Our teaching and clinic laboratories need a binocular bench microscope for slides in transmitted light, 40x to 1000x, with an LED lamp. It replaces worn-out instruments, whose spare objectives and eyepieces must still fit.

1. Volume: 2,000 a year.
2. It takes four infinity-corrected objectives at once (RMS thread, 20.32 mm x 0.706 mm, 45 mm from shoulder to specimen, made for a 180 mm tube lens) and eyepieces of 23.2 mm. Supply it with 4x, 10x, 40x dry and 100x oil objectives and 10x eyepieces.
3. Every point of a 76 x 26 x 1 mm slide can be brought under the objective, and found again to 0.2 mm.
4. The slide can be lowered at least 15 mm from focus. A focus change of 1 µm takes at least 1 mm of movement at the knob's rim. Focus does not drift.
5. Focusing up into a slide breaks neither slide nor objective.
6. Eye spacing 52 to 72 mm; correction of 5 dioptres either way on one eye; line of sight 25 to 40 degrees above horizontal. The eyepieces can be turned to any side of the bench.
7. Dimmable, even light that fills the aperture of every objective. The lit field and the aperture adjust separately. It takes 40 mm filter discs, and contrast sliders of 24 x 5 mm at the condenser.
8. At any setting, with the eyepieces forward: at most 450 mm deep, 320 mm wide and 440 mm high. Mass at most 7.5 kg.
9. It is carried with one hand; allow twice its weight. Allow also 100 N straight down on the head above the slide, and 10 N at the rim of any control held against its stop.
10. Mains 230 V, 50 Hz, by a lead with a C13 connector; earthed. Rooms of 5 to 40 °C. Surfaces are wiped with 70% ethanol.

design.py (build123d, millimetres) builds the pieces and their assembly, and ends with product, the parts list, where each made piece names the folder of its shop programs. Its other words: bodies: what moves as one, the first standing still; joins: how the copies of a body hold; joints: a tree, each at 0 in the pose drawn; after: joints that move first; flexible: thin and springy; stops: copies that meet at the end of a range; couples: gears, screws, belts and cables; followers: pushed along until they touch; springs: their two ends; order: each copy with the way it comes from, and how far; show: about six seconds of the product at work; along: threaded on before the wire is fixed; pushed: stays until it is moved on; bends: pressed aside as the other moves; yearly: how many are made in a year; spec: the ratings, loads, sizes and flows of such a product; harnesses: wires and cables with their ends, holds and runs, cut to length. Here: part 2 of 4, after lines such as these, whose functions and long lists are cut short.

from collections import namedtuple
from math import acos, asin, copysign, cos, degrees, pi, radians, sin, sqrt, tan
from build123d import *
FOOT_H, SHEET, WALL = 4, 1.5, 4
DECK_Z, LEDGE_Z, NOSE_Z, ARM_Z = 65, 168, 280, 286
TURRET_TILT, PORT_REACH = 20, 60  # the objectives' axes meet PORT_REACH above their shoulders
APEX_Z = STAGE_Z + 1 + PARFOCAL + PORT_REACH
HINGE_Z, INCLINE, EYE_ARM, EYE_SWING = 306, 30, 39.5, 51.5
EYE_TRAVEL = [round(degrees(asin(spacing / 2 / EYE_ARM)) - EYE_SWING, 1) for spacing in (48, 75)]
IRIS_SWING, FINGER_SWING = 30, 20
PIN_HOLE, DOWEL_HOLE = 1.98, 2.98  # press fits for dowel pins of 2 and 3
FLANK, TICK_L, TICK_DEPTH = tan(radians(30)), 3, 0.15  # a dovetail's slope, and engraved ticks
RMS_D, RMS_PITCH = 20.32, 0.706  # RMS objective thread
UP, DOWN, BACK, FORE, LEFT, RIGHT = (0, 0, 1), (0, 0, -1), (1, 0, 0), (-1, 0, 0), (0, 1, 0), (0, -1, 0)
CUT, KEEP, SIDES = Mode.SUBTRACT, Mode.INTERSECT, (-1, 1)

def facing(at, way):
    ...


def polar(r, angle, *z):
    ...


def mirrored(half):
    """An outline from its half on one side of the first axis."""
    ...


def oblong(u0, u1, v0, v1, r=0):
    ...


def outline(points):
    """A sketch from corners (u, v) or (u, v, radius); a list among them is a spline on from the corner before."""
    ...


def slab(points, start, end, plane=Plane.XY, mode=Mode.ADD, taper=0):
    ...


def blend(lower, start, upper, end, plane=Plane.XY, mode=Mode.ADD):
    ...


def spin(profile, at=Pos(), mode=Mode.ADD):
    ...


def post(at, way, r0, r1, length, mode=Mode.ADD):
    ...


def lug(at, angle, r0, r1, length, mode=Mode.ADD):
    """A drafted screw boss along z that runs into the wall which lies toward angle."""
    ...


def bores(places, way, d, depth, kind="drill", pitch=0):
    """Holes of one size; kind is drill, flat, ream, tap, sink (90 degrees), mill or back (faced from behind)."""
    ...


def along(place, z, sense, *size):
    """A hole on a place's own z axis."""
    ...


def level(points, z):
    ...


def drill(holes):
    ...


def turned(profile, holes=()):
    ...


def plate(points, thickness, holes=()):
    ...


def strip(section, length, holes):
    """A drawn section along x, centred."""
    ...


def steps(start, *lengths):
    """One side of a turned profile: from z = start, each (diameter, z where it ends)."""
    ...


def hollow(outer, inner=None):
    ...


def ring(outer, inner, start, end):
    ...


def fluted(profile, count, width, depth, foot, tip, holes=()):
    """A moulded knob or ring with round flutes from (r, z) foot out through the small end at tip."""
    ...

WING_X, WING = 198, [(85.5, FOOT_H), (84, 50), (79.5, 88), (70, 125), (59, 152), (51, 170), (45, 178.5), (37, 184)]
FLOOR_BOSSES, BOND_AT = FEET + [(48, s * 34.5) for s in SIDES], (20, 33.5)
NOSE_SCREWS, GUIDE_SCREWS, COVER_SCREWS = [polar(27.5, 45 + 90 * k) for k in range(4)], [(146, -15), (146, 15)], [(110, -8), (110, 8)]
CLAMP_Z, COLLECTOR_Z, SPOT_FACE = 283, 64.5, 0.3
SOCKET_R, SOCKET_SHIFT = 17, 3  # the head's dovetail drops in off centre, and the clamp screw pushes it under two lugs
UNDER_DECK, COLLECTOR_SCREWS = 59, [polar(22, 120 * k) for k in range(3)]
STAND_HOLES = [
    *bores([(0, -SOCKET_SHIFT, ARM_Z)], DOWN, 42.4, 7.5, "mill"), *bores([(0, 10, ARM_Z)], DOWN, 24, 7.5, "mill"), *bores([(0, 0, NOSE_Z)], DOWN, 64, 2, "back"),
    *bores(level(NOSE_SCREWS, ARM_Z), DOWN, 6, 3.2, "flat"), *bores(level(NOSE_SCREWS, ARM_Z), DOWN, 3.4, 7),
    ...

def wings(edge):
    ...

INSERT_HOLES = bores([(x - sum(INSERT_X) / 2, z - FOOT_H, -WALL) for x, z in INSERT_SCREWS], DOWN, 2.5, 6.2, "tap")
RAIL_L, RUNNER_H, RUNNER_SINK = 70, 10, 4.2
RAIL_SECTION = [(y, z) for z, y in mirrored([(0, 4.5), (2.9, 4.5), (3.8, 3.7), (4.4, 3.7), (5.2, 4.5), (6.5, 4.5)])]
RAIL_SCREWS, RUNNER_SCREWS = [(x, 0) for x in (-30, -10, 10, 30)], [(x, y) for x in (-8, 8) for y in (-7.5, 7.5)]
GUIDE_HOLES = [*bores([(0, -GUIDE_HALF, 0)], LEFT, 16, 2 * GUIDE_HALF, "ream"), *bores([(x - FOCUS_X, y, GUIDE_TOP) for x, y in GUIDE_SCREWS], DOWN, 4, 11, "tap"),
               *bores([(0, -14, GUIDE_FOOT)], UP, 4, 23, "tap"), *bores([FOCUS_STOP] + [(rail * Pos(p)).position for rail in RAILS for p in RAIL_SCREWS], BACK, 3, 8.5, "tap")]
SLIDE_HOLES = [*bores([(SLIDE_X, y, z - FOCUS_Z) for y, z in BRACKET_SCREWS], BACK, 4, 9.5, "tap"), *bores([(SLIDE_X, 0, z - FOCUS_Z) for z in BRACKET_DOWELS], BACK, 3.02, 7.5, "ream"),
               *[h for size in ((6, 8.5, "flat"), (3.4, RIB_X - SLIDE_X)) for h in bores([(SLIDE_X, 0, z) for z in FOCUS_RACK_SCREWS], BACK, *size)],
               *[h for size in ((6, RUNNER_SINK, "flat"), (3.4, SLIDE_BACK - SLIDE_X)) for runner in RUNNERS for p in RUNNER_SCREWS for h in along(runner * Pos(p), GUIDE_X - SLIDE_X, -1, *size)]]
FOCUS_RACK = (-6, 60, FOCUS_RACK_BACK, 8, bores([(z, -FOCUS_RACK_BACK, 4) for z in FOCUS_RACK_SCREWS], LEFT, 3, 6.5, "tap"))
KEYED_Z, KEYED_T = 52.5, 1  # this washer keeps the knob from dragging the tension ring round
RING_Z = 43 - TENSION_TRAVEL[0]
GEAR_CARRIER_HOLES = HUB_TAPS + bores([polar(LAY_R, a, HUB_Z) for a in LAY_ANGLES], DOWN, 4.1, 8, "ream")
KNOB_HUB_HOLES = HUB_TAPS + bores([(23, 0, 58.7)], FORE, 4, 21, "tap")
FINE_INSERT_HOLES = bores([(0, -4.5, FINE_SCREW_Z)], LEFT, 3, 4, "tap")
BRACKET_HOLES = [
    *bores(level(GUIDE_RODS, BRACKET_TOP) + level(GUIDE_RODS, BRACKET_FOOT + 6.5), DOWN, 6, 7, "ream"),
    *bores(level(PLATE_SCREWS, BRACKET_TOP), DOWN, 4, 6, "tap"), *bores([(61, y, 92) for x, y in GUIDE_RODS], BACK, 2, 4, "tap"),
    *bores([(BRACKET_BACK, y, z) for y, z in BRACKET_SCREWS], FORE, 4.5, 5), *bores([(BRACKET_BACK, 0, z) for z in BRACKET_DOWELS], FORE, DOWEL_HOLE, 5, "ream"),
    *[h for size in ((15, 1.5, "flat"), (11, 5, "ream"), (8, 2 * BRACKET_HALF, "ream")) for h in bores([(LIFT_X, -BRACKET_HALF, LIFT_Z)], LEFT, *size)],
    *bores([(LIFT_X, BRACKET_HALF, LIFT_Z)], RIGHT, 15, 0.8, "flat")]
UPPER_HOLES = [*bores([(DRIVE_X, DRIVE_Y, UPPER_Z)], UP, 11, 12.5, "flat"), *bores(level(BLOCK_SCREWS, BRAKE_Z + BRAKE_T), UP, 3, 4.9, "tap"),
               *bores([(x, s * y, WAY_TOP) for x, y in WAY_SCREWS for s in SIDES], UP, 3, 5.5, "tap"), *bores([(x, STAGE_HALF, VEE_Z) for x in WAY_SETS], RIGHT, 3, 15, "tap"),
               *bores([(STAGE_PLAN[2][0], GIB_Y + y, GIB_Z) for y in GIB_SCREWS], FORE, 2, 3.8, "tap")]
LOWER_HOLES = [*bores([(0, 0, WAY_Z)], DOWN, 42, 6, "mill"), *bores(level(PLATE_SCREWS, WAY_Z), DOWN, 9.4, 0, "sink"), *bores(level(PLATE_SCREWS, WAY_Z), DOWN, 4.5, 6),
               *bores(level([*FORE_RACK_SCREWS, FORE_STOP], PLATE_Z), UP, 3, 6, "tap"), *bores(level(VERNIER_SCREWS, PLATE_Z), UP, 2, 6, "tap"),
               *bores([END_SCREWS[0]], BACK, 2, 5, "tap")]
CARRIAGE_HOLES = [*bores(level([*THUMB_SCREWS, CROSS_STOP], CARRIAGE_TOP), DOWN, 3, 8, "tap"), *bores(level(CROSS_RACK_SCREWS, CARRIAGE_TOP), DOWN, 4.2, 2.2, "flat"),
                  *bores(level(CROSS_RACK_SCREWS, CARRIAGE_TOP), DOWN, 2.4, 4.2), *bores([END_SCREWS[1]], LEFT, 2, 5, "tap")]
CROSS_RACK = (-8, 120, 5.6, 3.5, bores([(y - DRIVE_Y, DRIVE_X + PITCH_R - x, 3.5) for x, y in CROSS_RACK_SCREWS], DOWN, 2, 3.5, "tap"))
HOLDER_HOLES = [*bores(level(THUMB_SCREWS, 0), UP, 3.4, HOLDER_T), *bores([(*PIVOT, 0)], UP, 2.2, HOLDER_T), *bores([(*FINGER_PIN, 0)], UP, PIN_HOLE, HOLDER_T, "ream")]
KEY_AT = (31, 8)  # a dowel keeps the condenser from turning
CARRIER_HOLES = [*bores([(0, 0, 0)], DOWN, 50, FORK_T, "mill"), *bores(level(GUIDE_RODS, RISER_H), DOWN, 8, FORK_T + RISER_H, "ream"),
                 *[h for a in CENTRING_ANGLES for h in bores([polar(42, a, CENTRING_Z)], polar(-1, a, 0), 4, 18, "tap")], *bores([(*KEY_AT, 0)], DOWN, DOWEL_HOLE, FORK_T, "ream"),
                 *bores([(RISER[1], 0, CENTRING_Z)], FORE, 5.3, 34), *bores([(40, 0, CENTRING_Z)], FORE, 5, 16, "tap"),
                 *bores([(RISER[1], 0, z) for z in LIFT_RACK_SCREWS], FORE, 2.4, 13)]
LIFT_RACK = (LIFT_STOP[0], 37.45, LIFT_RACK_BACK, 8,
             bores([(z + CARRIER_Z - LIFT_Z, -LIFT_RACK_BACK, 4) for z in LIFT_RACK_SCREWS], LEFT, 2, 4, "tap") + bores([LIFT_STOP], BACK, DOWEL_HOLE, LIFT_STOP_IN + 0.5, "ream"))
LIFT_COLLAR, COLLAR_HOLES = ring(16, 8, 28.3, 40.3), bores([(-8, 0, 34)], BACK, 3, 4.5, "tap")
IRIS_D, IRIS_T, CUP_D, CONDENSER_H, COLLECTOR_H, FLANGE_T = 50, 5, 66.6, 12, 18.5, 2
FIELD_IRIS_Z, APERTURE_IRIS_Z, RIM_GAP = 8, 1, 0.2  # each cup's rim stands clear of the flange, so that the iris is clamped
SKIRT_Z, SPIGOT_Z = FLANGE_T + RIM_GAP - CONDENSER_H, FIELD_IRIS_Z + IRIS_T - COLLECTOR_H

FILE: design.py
CONDENSER_SEATS, TOP_NECK = (25, 40), (14, 5)  # the lenses' shoulders, and the top lens's ground neck
LIGHT_CONE = [(28, 31), (25, 36)]  # the bore between the lenses steps down outside the marginal rays
CONDENSER_BASE = hollow([(23, -7), (23, -6), (21, 0), *steps(0, (70, FLANGE_T), (50.9, 3.3), (52, 7), (49.5, CONDENSER_H + APERTURE_IRIS_Z))], steps(-7, (32, CONDENSER_H + APERTURE_IRIS_Z)))
CONDENSER_BODY = hollow([*steps(SKIRT_Z, (CUP_D, 0), (68, 18)), (33, 19), (18, 19), (18, 32), (14, 34.5), (14, 38.6), (8, 44.6)],
                        steps(SKIRT_Z, (52, -3), (IRIS_D + 0.1, APERTURE_IRIS_Z + IRIS_T), (30.1, CONDENSER_SEATS[0]), *LIGHT_CONE, (22.1, CONDENSER_SEATS[1]), (TOP_NECK[0] + 0.1, 44.6)))
COLLECTOR_BASE = hollow(steps(-7, (35.9, 0), (51, 1.2), (70, 2.2), (CUP_D, COLLECTOR_H - RIM_GAP)),
                        steps(-7, (28, -5.5), (30.1, FIELD_IRIS_Z), (IRIS_D + 0.1, COLLECTOR_H - 7), (52, COLLECTOR_H - RIM_GAP)))
COLLECTOR_HOLES = bores(level(COLLECTOR_SCREWS, 0), UP, 3, 5.3, "tap")
COLLECTOR_CAP = hollow([*steps(SPIGOT_Z, (50.9, -4.5), (52, -1.3), (50.9, 0)), (36.5, 0), (36.5, 2.5), (36, 3), (22, 3), (22, 14)], steps(SPIGOT_Z, (36, 7), (38.1, 11), (40.5, 14)))
SLIDER_SLOT = oblong(-14, 14, 7, 14, 3.1)  # round corners
FILTER_NOTCH, FILTER_Z = oblong(-25, 25, -12, 12), 11.5
KEY_SLOT, PRONG_HALF = oblong(KEY_AT[0] - 3, 40, KEY_AT[1] - 1.55, KEY_AT[1] + 1.55, 1.52), 3.2
FIELD_NOTCH, APERTURE_NOTCH = [mirrored([(-half / sin(radians(IRIS_SWING)), 0), (40, 40 * tan(radians(IRIS_SWING)) + half / cos(radians(IRIS_SWING)))]) for half in (1, PRONG_HALF)]
FIELD_NOTCH_Z, APERTURE_NOTCH_Z = FIELD_IRIS_Z + 1, APERTURE_IRIS_Z + IRIS_T - 1
APERTURE_R, APERTURE_ARC, APERTURE_H, APERTURE_T, APERTURE_TICKS, APERTURE_TICK_Z = 34, 76, 13, 1, range(-24, 25, 8), (1, 5)


def notched(profile, notch, start, end, holes=()):
    with BuildPart() as piece:
        spin(profile)
        slab(notch, start, end, mode=CUT)
        drill(holes)
    return piece.part


def make_collector_base(holes=COLLECTOR_HOLES):
    return notched(COLLECTOR_BASE, FIELD_NOTCH, FIELD_NOTCH_Z, COLLECTOR_H, holes=holes)


def make_condenser_base():
    return notched(CONDENSER_BASE, KEY_SLOT, 0, FLANGE_T)


def iris_grip(height, lower, upper):
    return fluted([(lower, 0), (36.7, 0), (36.7 - 0.03 * height, height, 0.5), (upper, height)], 48, 2.6, 0.6, (36.7, 0.8), (36.7 - 0.03 * height, height))


def make_aperture_ring():
    with BuildPart() as grip:
        add(iris_grip(CONDENSER_H - FLANGE_T - 0.3, 33.45, 33.55))
        for s in SIDES:  # two prongs reach up to the lever
            blend(oblong(30, 34, s * 1.02, s * PRONG_HALF), 0, oblong(30.15, 33.85, s * 1.16, s * (PRONG_HALF - 0.15)), 14.7)
    return grip.part


def make_field_ring():
    with BuildPart() as grip:
        add(iris_grip(COLLECTOR_H - 2.5, 33.65, 33.45))
        blend(oblong(30, 35.2, -1.25, 1.25), 0, oblong(30, 35, -1.05, 1.05), 10, mode=CUT)  # takes the lever
    return grip.part


def make_condenser_body():
    with BuildPart() as body:
        add(notched(CONDENSER_BODY, APERTURE_NOTCH, SKIRT_Z, APERTURE_NOTCH_Z))
        slab(SLIDER_SLOT, -40, 40, Plane.XZ, CUT)
    return body.part


def make_collector_cap():
    return notched(COLLECTOR_CAP, FILTER_NOTCH, FILTER_Z, 15)


def make_aperture_scale():
    with BuildPart() as band:
        revolve(Rot(Z=-APERTURE_ARC / 2) * (Plane.XZ * outline(oblong(APERTURE_R, APERTURE_R + APERTURE_T, 0, APERTURE_H))), Axis.Z, APERTURE_ARC)
        with Locations(*[Rot(Z=a) * Pos(APERTURE_R + APERTURE_T, 0, sum(APERTURE_TICK_Z) / 2) for a in APERTURE_TICKS]):
            Box(0.6, 0.15, APERTURE_TICK_Z[1] - APERTURE_TICK_Z[0], mode=CUT)
    return band.part


# Nosepiece, from the point where the objectives' axes meet
DISH_DEPTH, DISH_R, DISH_Z = 42, 35, -0.2
DISH = Rot(Y=180 - TURRET_TILT) * Pos(Z=DISH_DEPTH)  # the turret's seat: z points down its axis, x to the working port
PORTS = [Rot(Z=90 * k) * Pos(Z=-DISH_DEPTH) * Rot(Y=TURRET_TILT) * Pos(Z=PORT_REACH) for k in range(4)]
NOSE_TOP, NOSE_FLOOR = NOSE_Z - APEX_Z, 264 - APEX_Z
NOSE_RIM = [(-47.5, NOSE_TOP - 0.3), (52.5, NOSE_TOP - 3.3)]
# A spring of 60 N draws the turret onto a ring of balls, which alone centres it
RACE_R, BALL_D, RECESS_Z, RECESS, BEARING_Z, BEARING_T = 31, 3, -1, (68, 12), 3.3, 4
RACE, BALLS = Pos(Z=RECESS_Z / 2) * Solid.make_torus(RACE_R, BALL_D / 2), [polar(RACE_R, a) for a in range(0, 360, 20)]
CAGE_T, TURRET_SPRING = 0.8, {"wire": 1.5, "outer": 12.5, "active_coils": 2, "free_length": 11.7, "fitted_length": 8.5}
BALL_CAGE = (ring(2 * RACE_R + 5.2, 2 * RACE_R - 5.2, 0, CAGE_T), bores(level(BALLS, 0), UP, BALL_D + 0.2, CAGE_T))
# The ridge of a leaf spring clicks into a V notch for each port
DETENT, NOTCH_R, NOTCH_DEPTH, NOTCH_ANGLES = Rot(Z=45) * Pos(Z=-3), (23.4, 27.4), 1.7, range(45, 360, 90)
LEAF_T, LEAF_R, LEAF_PRELOAD, LEAF_SCREWS = 0.4, 1.6, 4, [(-17, 13), (-17, 18)]
RIDGE_Z = NOTCH_DEPTH - DETENT.position.Z - LEAF_T / sqrt(2)
LEAF_LINE = [(-19.5, LEAF_T / 2), (-14.5, LEAF_T / 2), (-3, RIDGE_Z - 3), (0, RIDGE_Z), (2.3, RIDGE_Z - 2.3)]
LEAF_PLAN, LEAF_HOLES = [(-19.5, 10.5, 1), (-14.5, 10.5), (-4, 23.6), (5, 23.6), (5, 27.2), (-5, 27.2), (-19.5, 19.8, 1)], bores(level(LEAF_SCREWS, 0), UP, 2.4, 1)
LEAF_ROOM = [(x, y, 2.1) for x, y in ((-20.6, 9.4), (-13, 9.4), (4, 22), (4, 28.2), (-5.4, 28.2), (-20.6, 20.4))]
NOSE_HOLES = [*bores(level(NOSE_SCREWS, NOSE_TOP), DOWN, 3, 8, "tap"), *bores([(0, 0, -34)], DOWN, 15, 15, "flat"),
              *along(DISH, DISH_Z, -1, 6, 7, "tap"), *[h for p in LEAF_SCREWS for h in along(DISH * DETENT * Pos(p), 0, -1, 2, 4, "tap")]]
TURRET = hollow([*steps(0, (2 * DISH_R, 2), (67, 11)), (8, 20.3)], steps(0, (8.2, BEARING_Z), (14.2, 20.3)))
TURRET_HOLES = [h for p in PORTS for h in along(p, 3, -1, 24.5, 3, "flat") + along(p, 0, -1, RMS_D, 5.6, "tap", RMS_PITCH) + along(p, 0, -1, 14, 19, "flat")]


def nose_form(wall):
    """The outside of the nose, or with a wall the room in it."""
    with BuildPart() as form:
        (x0, z0), (x1, z1) = NOSE_RIM
        slab([(x0 + wall, z0 + wall), (x0 + 0.5 + wall, NOSE_FLOOR + wall, 9 - wall), (x1 - 0.5 - wall, NOSE_FLOOR + wall), (x1 - wall, z1 + wall)], -40, 40, Plane.XZ)
        blend(mirrored([(-50, 36.9 - wall), (55, 35.9 - wall)]), NOSE_FLOOR - 1, mirrored([(-50, 37.3 - wall), (55, 36.3 - wall)]), NOSE_TOP + 4, mode=KEEP)
        with BuildSketch(DISH * Pos(Z=DISH_Z - 2 * wall)):
            Circle(DISH_R - wall)
        with BuildSketch(Pos(10.5, 0, NOSE_FLOOR + 2 + 2 * wall)):
            Ellipse(39 - wall, 35.9 - wall, rotation=180)
        loft()
    return form.part


def make_nose(holes=NOSE_HOLES):
    with BuildPart() as bosses:
        for at in level(NOSE_SCREWS, NOSE_TOP):
            post(at, DOWN, 3.2, 4, 45)
        split(bisect_by=Plane(DISH * Pos(Z=-3)), keep=Keep.BOTTOM)
        add(nose_form(1.5), mode=KEEP)
    with BuildPart() as nose:
        add(nose_form(0))
        add(nose_form(3), mode=CUT)
        add(bosses.part)
        if holes:
            spin(ring(*RECESS, RECESS_Z, 0), DISH, CUT)
            add(DISH * RACE, mode=CUT)
            slab(LEAF_ROOM, 0, 3, Plane(DISH * DETENT), CUT)
        drill(holes)
    return nose.part


def make_turret():
    with BuildPart() as notch:
        slab([(-NOTCH_DEPTH, 0), (NOTCH_DEPTH, 0), (0, NOTCH_DEPTH)], *NOTCH_R, Plane.YZ)
        for r, side in zip(NOTCH_R, (LEFT, RIGHT)):
            add(Solid.make_cone(NOTCH_DEPTH, 0, NOTCH_DEPTH, Plane((r, 0, 0), x_dir=side, z_dir=UP), 180))
    with BuildPart() as turret:
        add(turned(TURRET, TURRET_HOLES))
        add([RACE, *[Rot(Z=a) * notch.part for a in NOTCH_ANGLES]], mode=CUT)
    return turret.part


def make_detent_spring():
    with BuildPart() as leaf:
        with BuildLine(Plane.XZ):
            FilletPolyline(*LEAF_LINE, radius=LEAF_R + LEAF_T / 2)
        sweep(Plane.YZ.offset(LEAF_LINE[0][0]) * outline(oblong(0, 30, 0, LEAF_T)))
        slab(LEAF_PLAN, 0, 6, mode=KEEP)
        drill(LEAF_HOLES)
    return leaf.part


def make_turret_ring():
    return fluted([(33.65, 0), (36.1, 0), (35.9, 7, 0.5), (33.55, 7)], 48, 1.2, 0.35, (36.1, 0.5), (35.9, 7))


# Objectives, down from the RMS shoulder; the cells of the two strong ones give way on springs
LENS_SEATS = {4: [2.2], 10: [18.4, 36], 40: [37.3, 40.3, 44.2], 100: [40.2, 42.3, 43.8, 44.5]}  # by power; each group focuses at PARFOCAL
# They are achromats: the 40x is corrected to NA 0.65 and the 100x to 1.25 in oil, under a 0.17 cover glass; each lens is centred as its cement sets
OBJECTIVE_MOUNT = hollow(steps(-4.5, (RMS_D, -1.3), (19.2, 0), (24, 1), (21.2, 1.9), (22, 6)), steps(-4.5, (12.5, LENS_SEATS[4][0]), (11.7, 6)))
OBJECTIVE_SLEEVE = hollow([*steps(1, (24, 28), (23, 31.5)), (10, 33)], steps(1, (22, 8), (19, 30), (17, 33)))
SPRUNG_CELL, CELL_GIVE, OIL_SHOULDER, OIL_TIP = steps(8, (18.97, 30), (16.9, 40)), 2, 44.15, 44.65
CELLS = {
    4: hollow(steps(6, (18.97, 30), (16.9, 32.5)), steps(6, (12.6, 14), (11, 32.5))),
    10: hollow([*steps(6, (18.97, 30), (16.9, 36)), (7, 37.5)], steps(6, *zip((12.5, 10), LENS_SEATS[10]), (8.5, 37.5))),
    40: hollow([*SPRUNG_CELL, (3, 44.5)], steps(8, (17, 16), (10, 33), *zip((8, 6.5), LENS_SEATS[40]), (5.5, 43.2), (4, LENS_SEATS[40][2]), (2.2, 44.5))),
    100: hollow([*SPRUNG_CELL, (2.6, OIL_TIP)], steps(8, (17, 16), (8, 36.5), (5.6, LENS_SEATS[100][0]), (5, OIL_SHOULDER), (4.2, OIL_TIP)))}
FRONT_CELL = hollow(steps(LENS_SEATS[100][1], (4.97, OIL_SHOULDER), (4.15, OIL_TIP)),  # of the 100x: seats its meniscus and, behind a lip, its half ball
                    steps(LENS_SEATS[100][1], (4.1, 43.2), (3.6, LENS_SEATS[100][2]), (2.9, 44.4), (1.8, LENS_SEATS[100][3]), (1.5, OIL_TIP)))
CELL_SPRING = {"wire": 0.7, "outer": 16, "active_coils": 3, "free_length": 20, "fitted_length": 10}

# Head, from its seat on the arm
HINGE = Plane((0, 0, HINGE_Z - ARM_Z), x_dir=(-sin(radians(INCLINE)), 0, -cos(radians(INCLINE))), z_dir=(-cos(radians(INCLINE)), 0, sin(radians(INCLINE)))).location
FACE_T, LID_T, KNUCKLE_T, FRONT_T, SEAT_T = 39, 5, 70, 97, 137  # stations along the hinge, and the lids' thickness
HEAD_SCREWS, DOVETAIL_SCREWS = [(x, s * 26) for x in (-36, 42) for s in SIDES], [polar(14, 60 + 120 * k) for k in range(3)]
HEAD_BACK = [(48.5, 18), (38, 33), (21.5, 45), (0.5, 55.5), (-15, 63)]
WINDOW, WINDOW_DEPTH, STOP_R = oblong(-20, 28, -21, 21, 5), 1.25, 13
HEAD_HOLES = [*bores(level(HEAD_SCREWS, 3), UP, 3, 6.5, "tap"), *along(HINGE, FACE_T, -1, 21, 6, "mill")]
HEAD_PLATE, HEAD_PLATE_T = oblong(-48, 49, -29.8, 29.8, 3), 3
HEAD_PLATE_HOLES = [*bores(level(HEAD_SCREWS + DOVETAIL_SCREWS, 0), UP, 3.4, 3), *bores(level(HEAD_SCREWS, 0), UP, 6.8, 0, "sink")]
FIRST_PRISM, PRISM, PRISM_Z = 16, 18, -3  # the prisms' clear widths, and the first one's seat
TUBE_LENS_Z = -16.8  # puts both images 10 under the eyepieces' shoulders
CONE_H, PRISM_FIT = 6.85, 0.025
HEAD_DOVETAIL = hollow([*steps(-22.5, (24, -7.5), (2 * (SOCKET_R + CONE_H * FLANK), -CONE_H)), (SOCKET_R, 0)], steps(-22.5, (20.1, TUBE_LENS_Z), (15.5, 0)))
CLAMP_TIP = SOCKET_R + (ARM_Z - CLAMP_Z + 1.14) * FLANK  # where the edge of the clamp screw's point meets the cone
PRISM_POCKET = oblong(*[s * (FIRST_PRISM / 2 + PRISM_FIT) for s in SIDES * 2])
POCKET_CORNERS = bores([(x * 7.4, y * 7.4, 0) for x in SIDES for y in SIDES], DOWN, 3, -PRISM_Z, "flat")
DOVETAIL_HOLES = bores(level(DOVETAIL_SCREWS, 0), DOWN, 3, 7.5, "tap")


def make_head_dovetail():
    return notched(HEAD_DOVETAIL, PRISM_POCKET, PRISM_Z, 0, POCKET_CORNERS + DOVETAIL_HOLES)


def head_form(wall):
    with BuildPart() as form:
        slab([(-52.5 + wall, 1 - wall), (53 - wall, 1 - wall), (52.6 - wall, 7.5), [(x - 0.7 * wall, z - 0.8 * wall) for x, z in HEAD_BACK], (-50 + wall, 63 - 0.8 * wall)], -40, 40, Plane.XZ)
        slab(wings([(33.2 - wall, -3), (30.5 - wall, 30), (23 - wall, 66)]), -60, 60, Plane.YZ, KEEP)
        split(bisect_by=Plane(HINGE * Pos(Z=FACE_T - 1.5 * wall)), keep=Keep.BOTTOM)
        if not wall:
            fillet([e for e in form.edges() if abs(e.center().Y) > 20 and e.center().Z > 2], 3.5)
    return form.part


def make_head_housing(holes=HEAD_HOLES):
    with BuildPart() as bosses:
        for at in level(HEAD_SCREWS, 3):
            lug(at, copysign(90, at[1]), 3.2, 4.2, 40)
        add(head_form(1), mode=KEEP)
    with BuildPart() as head:
        add(head_form(0))
        add(head_form(2.5), mode=CUT)
        add(bosses.part)
        if holes:
            slab(WINDOW, FACE_T - WINDOW_DEPTH, FACE_T + 1, Plane(HINGE), CUT)
        drill(holes)
    return head.part


def make_head_plate(holes=HEAD_PLATE_HOLES):
    with BuildPart() as base:
        add(plate(HEAD_PLATE, HEAD_PLATE_T, holes))
        slab(oblong(-9, 9, -9, 9, 1), 0, HEAD_PLATE_T, mode=CUT)
    return base.part


def stop_slot(first, last):
    """The arc in which a 2 mm stop pin swings."""
    with BuildSketch() as slot:
        SlotArc(Edge.make_three_point_arc(*[polar(STOP_R, a) for a in (first, (first + last) / 2, last)]), 2.1)
    return slot.face()


def make_face_plate():
    with BuildPart() as face:
        with BuildSketch():
            add(outline(WINDOW))
            offset(amount=-0.2)
            Circle(10.6, mode=CUT)
            add(stop_slot(*[EYE_SWING + a for a in EYE_TRAVEL]), mode=CUT)
        extrude(amount=SHEET)
    return face.part


# Prism housings: z is the hinge, and the eyepiece stands at x = EYE_ARM
HOUSING_PLAN = mirrored([(-16, 16, 15.5), (61, 19.5, 14)])
HOUSING_ROOM = mirrored([(-14, 14, 13.5), (58.5, 17.2, 12)])
BARREL_X, BARREL_R, REAR_T = 41, 22, FACE_T + 0.25
LID_SCREWS = {s: [(57, -6 * s), (28, 13.6 * s), (28, -13.6 * s)] for s in SIDES}  # 1: right, -1: left
FLANGE_SCREWS = [LID_SCREWS[1][0], (21.8, 0)]
SPIGOT_L, BED_DEPTH = 4, 0.6  # a milled bed in each lid lines its prism up, 0.4 clear of the thread that ends under it
SPLITTER_BED, RHOMBOID_BED = [oblong(x - 2.2, x + EYE_ARM + 2.2, -PRISM / 2 - PRISM_FIT, PRISM / 2 + PRISM_FIT, 2.1) for x in (-PRISM / 2, PRISM / 2)]
BUSH_TOP, BUSH_SLOT, SLOT_DEPTH = -7.9, oblong(-15, 15, -1.5, 1.5), 1.2  # slotted for a ring key
HINGE_BUSH = hollow(steps(BUSH_TOP, (25.5, -5.4), (20.95, 0), (19, 1.3), (20, SPIGOT_L)), steps(BUSH_TOP, (16.5, SPIGOT_L)))
SIDE_COVER = Plane((37, 18.16, KNUCKLE_T), x_dir=(77, 3.5, 0), z_dir=(-3.5, 77, -0.8)).location
SIDE_COVER_SCREWS = [(4, -22), (-3, 22)]
SIDE_COVER_PLATE = ([(-7, -26, 2), (9, -26, 2), (9, 26, 8), (-7, 26, 2)], 0.5, bores(level(SIDE_COVER_SCREWS, 0), UP, 2.4, 1))
RIGHT_HOLES = [*bores([(0, 0, KNUCKLE_T)], DOWN, 20, 4, "tap", 0.75), *bores([(EYE_ARM, 0, FRONT_T)], DOWN, 22, 4, "mill"), *bores([(-STOP_R, 0, KNUCKLE_T)], DOWN, PIN_HOLE, WALL, "ream"),
               *bores(level(LID_SCREWS[1], REAR_T + LID_T), UP, 2, 6, "tap"), *bores(level(FLANGE_SCREWS, FRONT_T), DOWN, 2, 6, "tap")]
LEFT_HOLES = [*bores([(0, 0, KNUCKLE_T)], UP, 21, 4, "mill"), *bores(level(LID_SCREWS[-1], FRONT_T), DOWN, 2, 6, "tap"),
              *[h for p in SIDE_COVER_SCREWS for h in along(SIDE_COVER * Pos(p), 0, -1, 2, 3.5, "tap")]]
LEFT_STOP = [180 + 2 * (EYE_SWING + a) for a in EYE_TRAVEL]
TUBE_TAP = bores([(EYE_ARM, 0, LID_T)], DOWN, 25, LID_T, "tap", 0.75)
REAR_LID_HOLES = [*bores([(0, 0, 0)], UP, 20, LID_T, "tap", 0.75), *bores([(STOP_R, 0, 0)], UP, PIN_HOLE, LID_T, "ream"),
                  *bores(level(LID_SCREWS[1], 0), UP, 2.4, LID_T), *bores(level(LID_SCREWS[1], 0), UP, 4.7, 0, "sink")]
BEVEL_TOWARD, BEVEL_REACH, BEVEL_SLOPE = -50, 44, 50  # the rear lid's low corner is bevelled, so that the head turns over the stand at any eye spacing
LID_BEVEL = Plane(Rot(Z=BEVEL_TOWARD) * Pos(X=BEVEL_REACH) * Rot(Y=180 - BEVEL_SLOPE))
LEFT_LID_HOLES = TUBE_TAP + bores(level(LID_SCREWS[-1], LID_T), DOWN, 2.4, LID_T)
FLANGE_HOLES = TUBE_TAP + bores(level(FLANGE_SCREWS, LID_T), DOWN, 2.7, LID_T)  # the flange shifts 0.35 each way to merge the two images


def housing_form(plan, mouth, step, end, wall):
    """Full length round the eyepiece's axis, and half length at the knuckle."""
    sense = 1 if end > mouth else -1
    with BuildPart() as notch:
        slab(oblong(-20, EYE_ARM, -25, 25), step, end + sense)
        post((BARREL_X, 0, step), (0, 0, sense), BARREL_R - wall + 0.4, BARREL_R - wall, abs(end - step) + 1, CUT)
    with BuildPart() as form:
        slab(plan, mouth, end, taper=0.9 if wall else 0.6)
        add(notch.part, mode=CUT)
        if sense < 0:  # the left housing's rounded heel
            slab([(-20, 100), (-20, end - 0.5), (62 - wall, end - 0.5, 24 - wall), (62 - wall, 100)], -25, 25, Plane.XZ, KEEP)
    return form.part


def prism_housing(side, mouth, end, holes):
    with BuildPart() as room:
        add(housing_form(HOUSING_ROOM, mouth, KNUCKLE_T - side * WALL, end - side * 3, 2.3))
        for x, y in LID_SCREWS[side]:
            lug((x, y, mouth), 0 if x > EYE_ARM else copysign(90, y), 2.4, 3.8, side * 60, CUT)
    with BuildPart() as housing:
        add(housing_form(HOUSING_PLAN, mouth, KNUCKLE_T, end, 0))
        add(room.part, mode=CUT)
        if side < 0:
            extrude(Pos(Z=KNUCKLE_T) * stop_slot(*LEFT_STOP), 1.8, UP, mode=CUT)
        drill(holes)
    return housing.part


def make_right_housing(holes=RIGHT_HOLES):
    return prism_housing(1, REAR_T + LID_T, FRONT_T, holes)


def make_left_housing(holes=LEFT_HOLES):
    return prism_housing(-1, FRONT_T, REAR_T + 1, holes)


def make_hinge_bush():
    return notched(HINGE_BUSH, BUSH_SLOT, BUSH_TOP, BUSH_TOP + SLOT_DEPTH)


def prism_lid(bed, z, holes):
    with BuildPart() as lid:
        add(plate(HOUSING_PLAN, LID_T, holes))
        slab(bed, z, z + BED_DEPTH, mode=CUT)
    return lid.part


def make_rear_lid():
    with BuildPart() as lid:
        add(prism_lid(SPLITTER_BED, LID_T - BED_DEPTH, REAR_LID_HOLES))
        split(bisect_by=LID_BEVEL, keep=Keep.BOTTOM)
    return lid.part


def make_left_lid():
    return prism_lid(RHOMBOID_BED, 0, LEFT_LID_HOLES)


def make_tube_flange(holes=FLANGE_HOLES):
    with BuildPart() as flange:
        with BuildSketch():
            with Locations((BARREL_X, 0)):
                Circle(BARREL_R)
                Rectangle(30, 50, align=(Align.MIN, Align.CENTER))
            add(outline(HOUSING_PLAN), mode=KEEP)
        extrude(amount=LID_T)
        drill(holes)
    return flange.part


# Eyepiece tubes, from the lids' faces, with the standard 23.2 seat; eyepieces, from their shoulders
TUBE_L, TUBE_SPIGOT, DIOPTRE_PITCH = SEAT_T - FRONT_T - LID_T, [(25, -1.3), (24, 0)], 1.5
EYEPIECE_TUBE = hollow(steps(-SPIGOT_L, *TUBE_SPIGOT, (31, TUBE_L)), steps(-SPIGOT_L, (21, 15), (23.2, TUBE_L)))
# The dioptre tube guides both eyepiece and sleeve; a screw in the sleeve meets the thread's shoulder at +6 dioptres
DIOPTRE_TRAVEL, DIOPTRE_STOP = 3.75, facing(polar(15.2, 15, 7.5), polar(1, 15, 0))
DIOPTRE_THREAD = (17, DIOPTRE_STOP.position.Z + 1 + DIOPTRE_TRAVEL)
DIOPTRE_TUBE = hollow(steps(-SPIGOT_L, *TUBE_SPIGOT, (31, 5 - DIOPTRE_TRAVEL), (24, DIOPTRE_THREAD[1]), (27, DIOPTRE_THREAD[0]), (24.9, 21), (25.3, 30)), steps(-SPIGOT_L, (21, 13), (23.2, 30)))
DIOPTRE_SLEEVE = hollow([(15.2, 5), (15.2, 12), (14.5, 14), (14.5, 24), (15, 25), (15, TUBE_L)], steps(5, (27, 21), (25.38, TUBE_L - 1), (23.4, TUBE_L)))
DIOPTRE_HOLES = along(DIOPTRE_STOP, 0, -1, 2, 2.6, "tap")
DIOPTRE_TICKS = [polar(15.5, a, 5) for a in range(0, 360, 30)]
FIELD_STOP, EYE_SEATS, SPACER_Z, SPACER_L = (20, -10), (9.1, 24.5), (14.05, 24.5), 5.5
EYEPIECE_BARREL = hollow([*steps(-18, (23.15, 0)), (15, 0), (15.5, 0.5), (15.5, 25.5), (15, 26), *steps(26, (26.2, 26.9), (27, 28.8))], steps(-18, FIELD_STOP, (20.8, EYE_SEATS[0]), (22.1, 28.8)))
EYE_CAP = hollow([(15, 26.25), (15.5, 26.75), (15.5, 32.4), (14.9, 33)], steps(26.25, (27, 30), (18, 31.2), (25, 33)))
LENS_SPACER = ring(22, 20, 0, SPACER_L)


def make_dioptre_sleeve():
    with BuildPart() as sleeve:
        spin(DIOPTRE_SLEEVE)
        for at in DIOPTRE_TICKS:
            post(at, UP, 0.5, 0.5, TICK_L, CUT)
        drill(DIOPTRE_HOLES)
    return sleeve.part


# Chassis and electrics
PANEL_X, PANEL_HALF, PANEL_H, INLET_Z = 217.5, 34, 45, 23
CHASSIS_PLAN = mirrored([(-49.4, 38, 2), (WING_X + 4.1, 38, 1), (WING_X + 4.1, 80.8, 2), (219.5, 80.8, 2), (219.5, PANEL_HALF + 2, 1), (212, PANEL_HALF + 2), (212, PANEL_HALF), (PANEL_X - 2 * SHEET, PANEL_HALF)])
SUPPLY_AT, POT_AT, EARTH_AT, STANDOFF_H = (127, 5), (81.5, -28), (182, 28), 25
STANDOFFS = [(58, -28), (58, 20), (85, 20), (85, -8)]
SUPPLY_SCREWS, SINK_SCREWS, LED_SCREWS = [(SUPPLY_AT[0] + s * 19.5, SUPPLY_AT[1]) for s in SIDES], [(-6, 0), (6, 0)], [(0, -8), (0, 8)]
CHASSIS_HOLES = [*bores(level(FLOOR_BOSSES + SUPPLY_SCREWS + SINK_SCREWS, 0), UP, 3.4, SHEET), *bores(level(STANDOFFS, 0), UP, 4.2, SHEET),
                 *bores([(*EARTH_AT, 0)], UP, 4, SHEET), *bores([(*POT_AT, 0)], UP, 6.6, SHEET), *bores([(*BOND_AT, 0)], UP, 4.5, SHEET)]
SINK_H = 24
HEAT_SINK = hollow(steps(0, *[(d, 5 * k + z) for k in range(4) for d, z in ((36, 2), (22, 5))], (36, SINK_H)))
SINK_HOLES = bores(level(SINK_SCREWS, 0), UP, 3, 8, "tap") + bores(level(LED_SCREWS, SINK_H), DOWN, 2, 5.5, "tap")
BOARD_PLAN, BOARD_T = oblong(53.5, 90, -25, 36), 1.6  # it hangs face down, so its y runs the other way
BOARD_HOLES = bores([(x, -y, 0) for x, y in STANDOFFS], UP, 3.2, BOARD_T)
POT_PINS, POT_LUGS = [(2.5 * k, -7.5) for k in (-1, 0, 1)], [(-4.8, 0), (4.8, 0)]
POT_HOLES = [h for pins, d in ((POT_PINS, 1.1), (POT_LUGS, 2.2)) for h in bores([(POT_AT[0] + x, y - POT_AT[1], 0) for x, y in pins], UP, d, BOARD_T)]
INLET_CUT, TIE_AT, LED_AMPS = (47.5, 27.5), (125, 33.2), 0.75


def make_chassis():
    with BuildPart() as chassis:
        slab(CHASSIS_PLAN, 0, SHEET)
        slab([(212, 0), (PANEL_X, 0, 2 * SHEET), (PANEL_X, PANEL_H), (PANEL_X - SHEET, PANEL_H), (PANEL_X - SHEET, SHEET, SHEET), (212, SHEET)], -PANEL_HALF, PANEL_HALF, Plane.XZ)
        with Locations((PANEL_X, 0, INLET_Z)):
            Box(6, *INLET_CUT, mode=CUT)
        with BuildSketch():
            with Locations(*[(x, 0) for x in (24, 30, 36, 42)]):
                SlotOverall(44, 2.5, rotation=90)
            with Locations(TIE_AT), GridLocations(1, 4.4, 1, 2):  # bridge for a cable tie
                SlotOverall(5, 1.8)
        extrude(amount=SHEET, mode=CUT)
        drill(CHASSIS_HOLES)
    return chassis.part


def make_dimmer_wheel():
    with BuildPart() as wheel:
        add(fluted([(0, 0), (15, 0), (14.8, 7, 0.5), (13, 7), (12.9, 2, 0.6), (5.1, 2), (5, 4.8), (0, 4.8)], 48, 1.2, 0.35, (15, 0.5), (14.8, 7)))
        with BuildSketch():
            Circle(2.98)
            with Locations((0, 3.48)):
                Rectangle(6, 4, mode=CUT)
        extrude(amount=5, mode=CUT)
    return wheel.part


# Bought parts
def screw(standard, d, length):
    with BuildPart() as piece:
        spin([(0, -length), (0.38 * d, -length), (d / 2, 0.12 * d - length), (d / 2, 0), (0, 0)])
        top = {"ISO4762": d, "ISO7045": 0.8 * d, "ISO7380": 0.55 * d}.get(standard, 0)
        if standard == "ISO10642":
            post((0, 0, 0), DOWN, 1.12 * d, d / 2, 0.62 * d)
        elif top:
            r = {2: 1.9, 3: 2.75, 4: 3.5}[d] if standard == "ISO4762" else {2: 2, 3: 2.8, 4: 3.8}[d]
            spin([(0, 0), (r, 0), (r, top, 0.1 * d if standard == "ISO4762" else 0.4 * d), (0, top)])
        with BuildSketch(Plane.XY.offset(top)):
            if standard == "ISO7045":
                Rectangle(0.9 * d, 0.2 * d)
                Rectangle(0.2 * d, 0.9 * d)
            else:
                RegularPolygon({"ISO4762": 0.39, "ISO10642": 0.32, "ISO7380": 0.32, "ISO4026": 0.25}[standard] * d, 6, major_radius=False)
        extrude(amount=-0.5 * d, mode=CUT)
    return piece.part


def spring_washer(kind, inner, outer, thickness, height):
    """A wave washer has three waves, a curved washer one bow."""
    rise = lambda d, a: (height - thickness) * (cos(1.5 * a) if kind == "wave" else d / outer * cos(a)) ** 2
    rims = [Edge.make_spline([polar(d / 2, a, rise(d, radians(a))) for a in range(0, 360, 10)], periodic=True) for d in (inner, outer)]
    with BuildPart() as washer:
        extrude(Face.make_surface_from_curves(*rims), thickness, dir=UP)
    return washer.part


def lens(d, height, r, dish=None, neck=None):
    """Flat below and convex above; the flat may have a dish (radius, depth) or a neck (diameter, length)."""
    edge = height - r + sqrt(r**2 - d**2 / 4)
    with BuildPart() as glass:
        with BuildSketch(Plane.XZ):
            with BuildLine():
                TangentArc((0, height), (d / 2, edge), tangent=(1, 0))
                Polyline((d / 2, edge), (d / 2, 0), (0, 0), (0, height))
            make_face()
            if dish:
                with Locations((0, dish[1] - dish[0])):
                    Circle(dish[0], mode=CUT)
            if neck:
                add(outline(oblong(neck[0] / 2, d, 0, neck[1])), mode=CUT)
        revolve(axis=Axis.Z)
    return glass.part


def prism(name):
    section, width, _ = PRISMS[name]
    with BuildPart() as glass:
        slab(section, -width / 2, width / 2, Plane.XZ)
    return glass.part


def make_iris():
    with BuildPart() as iris:
        spin(hollow(steps(0, (IRIS_D, IRIS_T)), steps(0, (30, 1), (46.1, 4), (30, IRIS_T))))
        slab(mirrored([(-4, 0), (30, 22)]), 1.3, 3.7, mode=CUT)
    return iris.part


def make_iris_lever():
    with BuildPart() as lever:
        spin(ring(46, 24, 1.05, 3.95))
        post((22, 0, IRIS_T / 2), BACK, 1, 1, 12.8)
    return lever.part


def nut(d, flats, height):
    with BuildPart() as piece:
        with BuildSketch():
            RegularPolygon(flats / 2, 6, major_radius=False)
            Circle(d / 2, mode=CUT)
        extrude(amount=height)
    return piece.part


def make_brake_clip():
    return notched(ring(7, 3.2, 0, 0.6), oblong(0, 4, -1.35, 1.35), 0, 1)


def make_focus_rail():
    return strip(RAIL_SECTION, RAIL_L, bores(level(RAIL_SCREWS, 0), UP, 3.5, 3) + bores(level(RAIL_SCREWS, 3), UP, 6, 3.5))


RUNNER_HOLES = bores(level(RUNNER_SCREWS, RUNNER_H), DOWN, 3, 3)


def make_focus_runner():
    with BuildPart() as runner:
        add(strip(oblong(-10, 10, 2, RUNNER_H), 29.9, RUNNER_HOLES))
        for s in SIDES:
            slab(oblong(-9.7, 9.7, 2, 9.6), s * 14.95, s * 19.95, Plane.YZ)
        slab(RAIL_SECTION, -20, 20, Plane.YZ, CUT)
    return runner.part


def make_led():
    with BuildPart() as led:
        spin([(0, 0), (10, 0), (10, 1.6), (4, 1.6), (4, 4), (2.7, 4), (2.7, 6.8, 2.6), (0, 6.8)])
        drill(bores(level(LED_SCREWS, 0), UP, 2.4, 2))
    return led.part


TERMINALS = {name: 7.62 * k - 18.7 for k, name in enumerate(("L", "N", "PE", "V-", "V+"))}


def make_supply():
    with BuildPart() as supply:
        slab(oblong(-31.25, 17.25, -25.5, 25.5), 0, 28)
        slab(oblong(17.25, 31.25, -25.5, 25.5), 0, 1.5)
        slab(oblong(17.25, 29.25, -23.25, 16.35), 0, 15)
        for y in TERMINALS.values():
            post((24.25, y, 17.5), DOWN, 2.7, 2.7, 2.5)
        drill(bores([(s * 19.5, 0, 0) for s in SIDES], UP, 3, 3.5))
    return supply.part


INLET_TABS = {"L": (-7, -15.5), "N": (7, -15.5), "E": (0, -11.5), "1": (4, 10.5), "2": (4, 17.5), "1a": (-4, 10.5), "2a": (-4, 17.5)}
# In each pole of the inlet's switch a sprung plunger slides over a see-saw blade's knife edge and tips it from its rest onto its contact
ROCKER_AT, ROCKER_TILT, WELL_FLOOR = (0, 14, 2), 9, -2.25  # the floor stops the rocker both ways
TRUNNION_D, TRUNNION_HALF, POLES, STEM_R, STEM_L = 1.2, 7.5, (-3.5, 3.5), 2.3, 10
CLICK_SPRING, CLICK_R, CLICK_L, CLICK_GIVE = {"wire": 0.3, "outer": 2.9, "active_coils": 7, "free_length": 9.5, "fitted_length": 6}, 1.5, 7, 0.6
BLADE_HALF, BLADE_W, BLADE_T, BLADE_NOTCH, BLADE_TILT = 7.5, 4, 0.6, 0.2, 10
CRADLE_HALF, CRADLE_H, CONTACT_X, KNIFE_H = 3.2, 4, 6, 2.5
CRADLE_FLOOR, CLICK_ARM = BLADE_T - BLADE_NOTCH, CLICK_SPRING["fitted_length"] + CLICK_L - CLICK_R
KNIFE_DROP = (CLICK_ARM * cos(radians(ROCKER_TILT + BLADE_TILT)) + CLICK_R + CRADLE_FLOOR) / cos(radians(BLADE_TILT))

KNIVES = [Pos(ROCKER_AT) * Pos(0, y, -KNIFE_DROP) for y in POLES]


def make_inlet():
    with BuildPart() as inlet:
        slab(oblong(-15.5, 15.5, -25.75, 25.75, 2), 0, 3)
        slab(oblong(-13.55, 13.55, -23.55, 23.55, 2.3), -24, 0)
        slab([(-12.3, -21.8), (12.3, -21.8), (12.3, -10.2), (7.3, -5.2), (-7.3, -5.2), (-12.3, -10.2)], -13.5, 3, mode=CUT)  # IEC 60320 C14
        slab(oblong(-9.6, 9.6, 7.5, 20.5), WELL_FLOOR, 3, mode=CUT)
        spin(ring(TRUNNION_D + 0.05, 0, -TRUNNION_HALF - 0.2, TRUNNION_HALF + 0.2), facing(ROCKER_AT, LEFT), CUT)
        for knife in KNIVES:  # a chamber for each pole, with its knife edge, rest and contact
            slab(oblong(-9.6, 9.6, -2.5, 2.5), -KNIFE_H, KNIFE_DROP, Plane(knife), CUT)
            slab([(-1, -KNIFE_H), (1, -KNIFE_H), (0, 0)], -2.5, 2.5, Plane(knife * Rot(X=90)))
            for s in SIDES:
                spin(hollow(steps(-KNIFE_H, (2, CRADLE_H))), knife * Rot(Y=s * BLADE_TILT) * Pos(X=s * CONTACT_X))
        with Locations(*[(*INLET_TABS[pin], -6.5) for pin in "LNE"]):
            Box(2, 4, 15)
        with Locations(*level(INLET_TABS.values(), -24)):
            Box(0.8, 4.8, 16)
        for s in SIDES:
            slab([(s * 13.25, -1.6), (s * 14.5, -1.6), (s * 13.25, -8.5)], -4, 4, Plane.XZ)
    return inlet.part


def make_rocker():
    with BuildPart() as rocker:
        slab([(-8.8, 3.2), (0, 1.8), (8.8, 3.2), (8.2, -3), (-8.2, -3)], -6.4, 6.4, Plane.XZ)
        spin(ring(TRUNNION_D, 0, -TRUNNION_HALF, TRUNNION_HALF), Rot(X=90))
        for y in POLES:
            post((0, y, 0), DOWN, STEM_R, STEM_R, STEM_L)
            drill(bores([(0, y, 0)], DOWN, 2 * CLICK_R + 0.1, STEM_L))
    return rocker.part


def make_rocker_plunger():
    with BuildPart() as pin:
        post((0, 0, 0), UP, CLICK_R, CLICK_R, CLICK_L - CLICK_R)
        with Locations((0, 0, CLICK_L - CLICK_R)):
            Sphere(CLICK_R)
    return pin.part


def make_contact_blade():
    """A cradle with two wings; the rocker's stem meets the cradle's walls, and so forces over a blade that sticks."""
    outer, top = CRADLE_HALF + BLADE_T, CRADLE_H + BLADE_T
    half = [(0, 0), (-BLADE_NOTCH, 2 * BLADE_NOTCH), (-BLADE_NOTCH, outer), (CRADLE_H, outer), (CRADLE_H, BLADE_HALF), (top, BLADE_HALF), (top, CRADLE_HALF), (CRADLE_FLOOR, CRADLE_HALF)]
    with BuildPart() as blade:
        slab([(x, z) for z, x in mirrored(half)], -BLADE_W / 2, BLADE_W / 2, Plane.XZ)
    return blade.part


def make_pot():
    with BuildPart() as pot:
        slab(oblong(-4.75, 4.75, -5.6, 5, 0.8), 0, 10)
        slab(oblong(-4.25, 4.25, -7.8, -3.3), 4.2, 5.8)
        post((0, 0, 10), UP, 3.5, 3.5, 5)
        with Locations(*level(POT_PINS, 0.75)):
            Box(0.9, 0.5, 8.5)
        with Locations(*level(POT_LUGS, 3.25)):
            Box(0.8, 1.8, 13.5)
        post((0, 0, 8), UP, 3.06, 3.06, 8, CUT)
    return pot.part


def make_pot_shaft():
    with BuildPart() as shaft:
        post((0, 0, 8.2), UP, 3, 3, 16.8)
        slab(oblong(-4, 4, 1.5, 4), 18, 25, mode=CUT)
    return shaft.part


def make_turret_screw():
    with BuildPart() as stud:
        spin(hollow(steps(-11, (6, 0), (7.98, 16), (13, 21.5))))
        slab([polar(2.3, 60 * k) for k in range(6)], 18.2, 21.5, mode=CUT)
    return stud.part


def plunger(d, length, bore):
    with BuildPart() as body:
        spin(hollow(steps(-length, (d, 0)), steps(-length, (0, -5), (bore, 0))))
        slab(oblong(-3, 3, -0.3, 0.3), -length, 0.7 - length, mode=CUT)
    return body.part


# Threads along each piece's own z axis
def thread(male, d, pitch, start, end):
    return {"male": male, "d": d, "pitch": pitch, "from": (0, 0, start), "to": (0, 0, end)}


def tapped(holes):
    return [{"male": False, "d": h.d, "pitch": h.pitch, "from": h.at, "to": h.at + h.way * h.depth} for h in holes]


THREADS = {
    "Focus sleeve": [thread(True, 15, 1, -54, -45), thread(True, 15, 1, 50.5, 45)], "Thrust collar": [thread(False, 15, 1, 51, 43)], "Tension ring": [thread(False, 15, 1, RING_Z, KEYED_Z)],
    "Thumbscrew": [thread(True, 3, 0.5, -7, -1)], "Centring screw": [thread(True, 4, 0.7, 24, 43)],
    "Condenser base": [thread(True, 52, 0.75, 7, 3.3)], "Condenser body": [thread(False, 52, 0.75, SKIRT_Z, -4.3)],
    "Collector base": [thread(False, 52, 0.75, COLLECTOR_H - RIM_GAP, COLLECTOR_H - 5.7)], "Collector cap": [thread(True, 52, 0.75, -4.5, -1.3)],
    "Objective mount": [thread(True, RMS_D, RMS_PITCH, -4.5, -1.3), thread(True, 22, 0.5, 6, 1.9)], "Objective sleeve": [thread(False, 22, 0.5, 1, 7)],
    "Hinge bush": [thread(True, 20, 0.75, SPIGOT_L, 1.3)], "Eyepiece tube": [thread(True, 25, 0.75, -SPIGOT_L, -1.3)],
    "Dioptre tube": [thread(True, 25, 0.75, -SPIGOT_L, -1.3), thread(True, 27, DIOPTRE_PITCH, *DIOPTRE_THREAD)], "Dioptre sleeve": [thread(False, 27, DIOPTRE_PITCH, 5, 21)],
    "Eyepiece barrel": [thread(True, 27, 0.5, 28.8, 26.9)], "Eye cap": [thread(False, 27, 0.5, 26.25, 29)]}
HOLES = {
    "Stand": STAND_HOLES, "Side insert": INSERT_HOLES, "Focus guide": GUIDE_HOLES, "Focus slide": SLIDE_HOLES, "Focus rack": FOCUS_RACK[-1], "Lift rack": LIFT_RACK[-1],
    "Cross rack": CROSS_RACK[-1], "Gear carrier": GEAR_CARRIER_HOLES, "Knob hub": KNOB_HUB_HOLES, "Stage bracket": BRACKET_HOLES, "Upper plate": UPPER_HOLES,
    "Lower plate": LOWER_HOLES, "Carriage": CARRIAGE_HOLES, "Slide holder": HOLDER_HOLES, "Carrier": CARRIER_HOLES, "Nose": NOSE_HOLES, "Turret": TURRET_HOLES,
    "Head housing": HEAD_HOLES, "Head dovetail": DOVETAIL_HOLES, "Right housing": RIGHT_HOLES, "Left housing": LEFT_HOLES, "Rear lid": REAR_LID_HOLES,
    "Left lid": LEFT_LID_HOLES, "Tube flange": FLANGE_HOLES, "Heat sink": SINK_HOLES, "Collector base": COLLECTOR_HOLES, "Lift collar": COLLAR_HOLES,
    "Fine insert": FINE_INSERT_HOLES, "Dioptre sleeve": DIOPTRE_HOLES}
AL, CAST, BRASS, STAINLESS = "aluminium 6061-T6", "aluminium A380", "brass C360", "stainless steel 303"
MADE = {name: (material, finish) for material, finish, names in [
    (CAST, "#e2e2e4 paint", "Stand, Nose, Head housing, Stage bracket"),
    (CAST, "black paint", "Right housing, Left housing"),
    ("ABS", "#e2e2e4 plastic", "Throat cover, Side insert"),
    ("ABS", "#b4b5b8 plastic", "Turret ring"),
    ("ABS", "black plastic", "Tension ring, Coarse knob, Fine knob, Stage knob, Cross knob, Finger cap, Field ring, Aperture ring, Dimmer wheel"),
    (AL, "#1b1b1c anodised", "Focus guide, Focus slide, Thrust collar, Lift collar, Knob hub, Upper plate, Lower plate, Drive block, Drive column, Carrier, Condenser base, "
     "Condenser body, Collector base, Collector cap, Objective sleeve, Head plate, Face plate, Rear lid, Left lid, Tube flange, Side cover, Eyepiece tube, Dioptre sleeve, "
     "Eyepiece barrel, Eye cap, Lens spacer, Heat sink, Grille"),
    ("aluminium 5052-H32", "aluminium", "Aperture scale"),
    (AL, "aluminium", "Vernier"),
    (BRASS, "brass", "Focus sleeve, Focus rack, Lift rack, Gear carrier, Reduction wheel, Rod bush, Hinge bush, Fine insert, Stage insert, Cross insert, Way"),
    ("brass C260", "brass", "Brake plate, Ball cage"),
    ("phosphor bronze", "bronze", "Gib"),
    (BRASS, "chrome", "Turret, Objective mount, Head dovetail"),
    (BRASS, "nickel", "Thumbscrew, Centring screw, Fore rack, Cross rack"),
    (BRASS, "blackened brass", "Lens cell 4x, Lens cell 10x, Lens cell 40x, Lens cell 100x, Front cell, Dioptre tube, Carriage"),
    ("free-cutting steel 11SMnPb30", "blackened steel", "Focus pinion, Input pinion, First lay pinion, Middle pinion, Last lay pinion, Output wheel, Fine shaft, Fore pinion, Cross pinion"),
    (STAINLESS, "stainless steel", "Lift pinion, Cross shaft, Guide rod"),
    ("stainless steel 304", "stainless steel", "Link shaft, Slide holder, Keyed washer"),
    ("stainless spring steel 301", "stainless steel", "Finger, Detent spring, Finger spring, Objective spring"),
    ("galvanised steel DX51D", "zinc steel", "Chassis"),
    ("spring steel", "bright steel", "Turret spring, Brake spring"),
    ("rubber NBR", "black rubber", "Foot"),
    ("FR4", "green", "Driver board")] for name in names.split(", ")}
SCREWS = {
    "Chassis screw": ("ISO7045", 3, 8), "Supply screw": ("ISO7045", 3, 4), "Sink screw": ("ISO7045", 3, 8), "Board screw": ("ISO7045", 3, 6), "Star screw": ("ISO7045", 2, 6),
    "Cover screw": ("ISO4762", 3, 5), "Insert screw": ("ISO10642", 2.5, 10), "Guide screw": ("ISO4762", 4, 12), "Sleeve screw": ("ISO4026", 4, 20), "Hub screw": ("ISO4026", 4, 16),
    "Focus rack screw": ("ISO4762", 3, 20), "Knob screw": ("ISO4762", 3, 20), "Bracket screw": ("ISO4762", 4, 12), "Rod screw": ("ISO4762", 2, 4), "Lift rack screw": ("ISO4762", 2, 16),
    "Plate screw": ("ISO10642", 4, 10), "Fore rack screw": ("ISO7045", 3, 8), "Fore stop": ("ISO7045", 3, 8), "Cross stop": ("ISO4026", 3, 8), "Cross rack screw": ("ISO4762", 2, 5),
    "End screw": ("ISO7045", 2, 4), "Block screw": ("ISO4762", 3, 12), "Pivot screw": ("ISO10642", 2, 12), "Nose screw": ("ISO4762", 3, 10), "Clamp screw": ("ISO4026", 3, 20),
    "Head screw": ("ISO10642", 3, 8), "Dovetail screw": ("ISO7045", 3, 8), "Rear lid screw": ("ISO10642", 2, 10), "Lid screw": ("ISO4762", 2, 10), "Side screw": ("ISO7045", 2, 3),
    "Vernier screw": ("ISO7045", 2, 6), "Focus stop": ("ISO4762", 3, 6), "Collar screw": ("ISO4026", 3, 4), "Collector screw": ("ISO7045", 3, 10), "Rail screw": ("ISO4762", 3, 10),
    "Runner screw": ("ISO4762", 3, 12), "Way screw": ("ISO4762", 3, 6), "Way set screw": ("ISO4026", 3, 12), "Gib screw": ("ISO4026", 2, 3), "Fine screw": ("ISO4026", 3, 6),
    "Detent screw": ("ISO7045", 2, 4), "Dioptre stop": ("ISO4026", 2, 3), "Bonding screw": ("ISO7380", 4, 10)}
WASHERS = {  # kind, bore, outside, sheet, working height, newtons
    "Tension washer": ("wave", 15.2, 22, 0.3, 1, 40), "Drag washer": ("wave", 8.2, 14, 0.15, 0.6, 25), "Hinge washer": ("wave", 21.4, 25.6, 0.5, 1.4, 80),
    "Fine washer": ("curved", 2.7, 8, 0.1, 0.5, 2)}
LENSES = {  # kind, diameter, height, radius of the convex face; a doublet's glasses and radii are listed from the specimen's side
    "Collector lens": ("aspheric lens with a frosted back, f 24", 30, 12, 16.3), "Field lens": ("plano-convex lens, f 200", 38, 3.8, 103), "Condenser lens": ("aspheric lens, f 30", 30, 11, 17),
    "Top lens": ("plano-convex lens with a ground neck, BK7, f 21.3", 22, 18.5, 11, None, TOP_NECK),
    "Tube lens": ("achromatic doublet, f 180", 20, 4.1, 84), "Eye lens": ("achromatic doublet, f 48", 22, 7, 25.4),
    "Weak doublet": ("achromatic doublet, f 45", 12.47, 3.6, 25), "Medium doublet": ("achromatic doublet, f 20", 9.97, 4.9, 9),
    "Dry front lens": ("meniscus lens, SK16, R 3.3 and 2.02", 3.97, 2.35, 2.02, (3.3, 0.16)),
    "Dry doublet": ("achromatic doublet, SF10 0.6 and FK5 2.2, flat, R 6.8 and 5.91", 6.47, 2.8, 5.91),
    "Dry back doublet": ("achromatic doublet, SF10 0.8 and FK5 2.1, flat, R 20.5 and 9.14", 7.97, 2.9, 9.14),
    "Oil front lens": ("half-ball lens, BK7, R 0.9", 1.78, 0.88, 0.9), "Oil meniscus": ("meniscus lens, SK16, R 4.6 and 2.11", 3.57, 1.4, 2.11, (4.6, 0.22)),
    "Oil doublet": ("achromatic doublet, SF10 0.6 and FK5 1.3, flat, R 60 and 4.06", 4.97, 1.9, 4.06),
    "Oil back doublet": ("achromatic doublet, SF10 0.8 and FK5 2.2, flat, R 3.7 and 7.53", 5.57, 3, 7.53)}
BEAM = PRISM / 2
PRISMS = {  # sections
    "Inclining prism": ([(-FIRST_PRISM / 2, 0), (FIRST_PRISM / 2, 0), (FIRST_PRISM / 2, FIRST_PRISM * sqrt(3))], FIRST_PRISM, "Bauernfeind prism, 60 degrees"),
    "Splitter prism": ([(-BEAM, 0), (EYE_ARM - BEAM, 0), (EYE_ARM + BEAM, PRISM), (-BEAM, PRISM)], PRISM, "lateral displacement beam splitter 50:50"),
    "Path block": (oblong(-BEAM, BEAM, 0, PRISM), PRISM, "plane-parallel glass cube"),  # as much glass for the right eye as for the left
    "Rhomboid prism": ([(-BEAM, 0), (EYE_ARM - BEAM, 0), (EYE_ARM + BEAM, PRISM), (BEAM, PRISM)], PRISM, "rhomboid prism")}
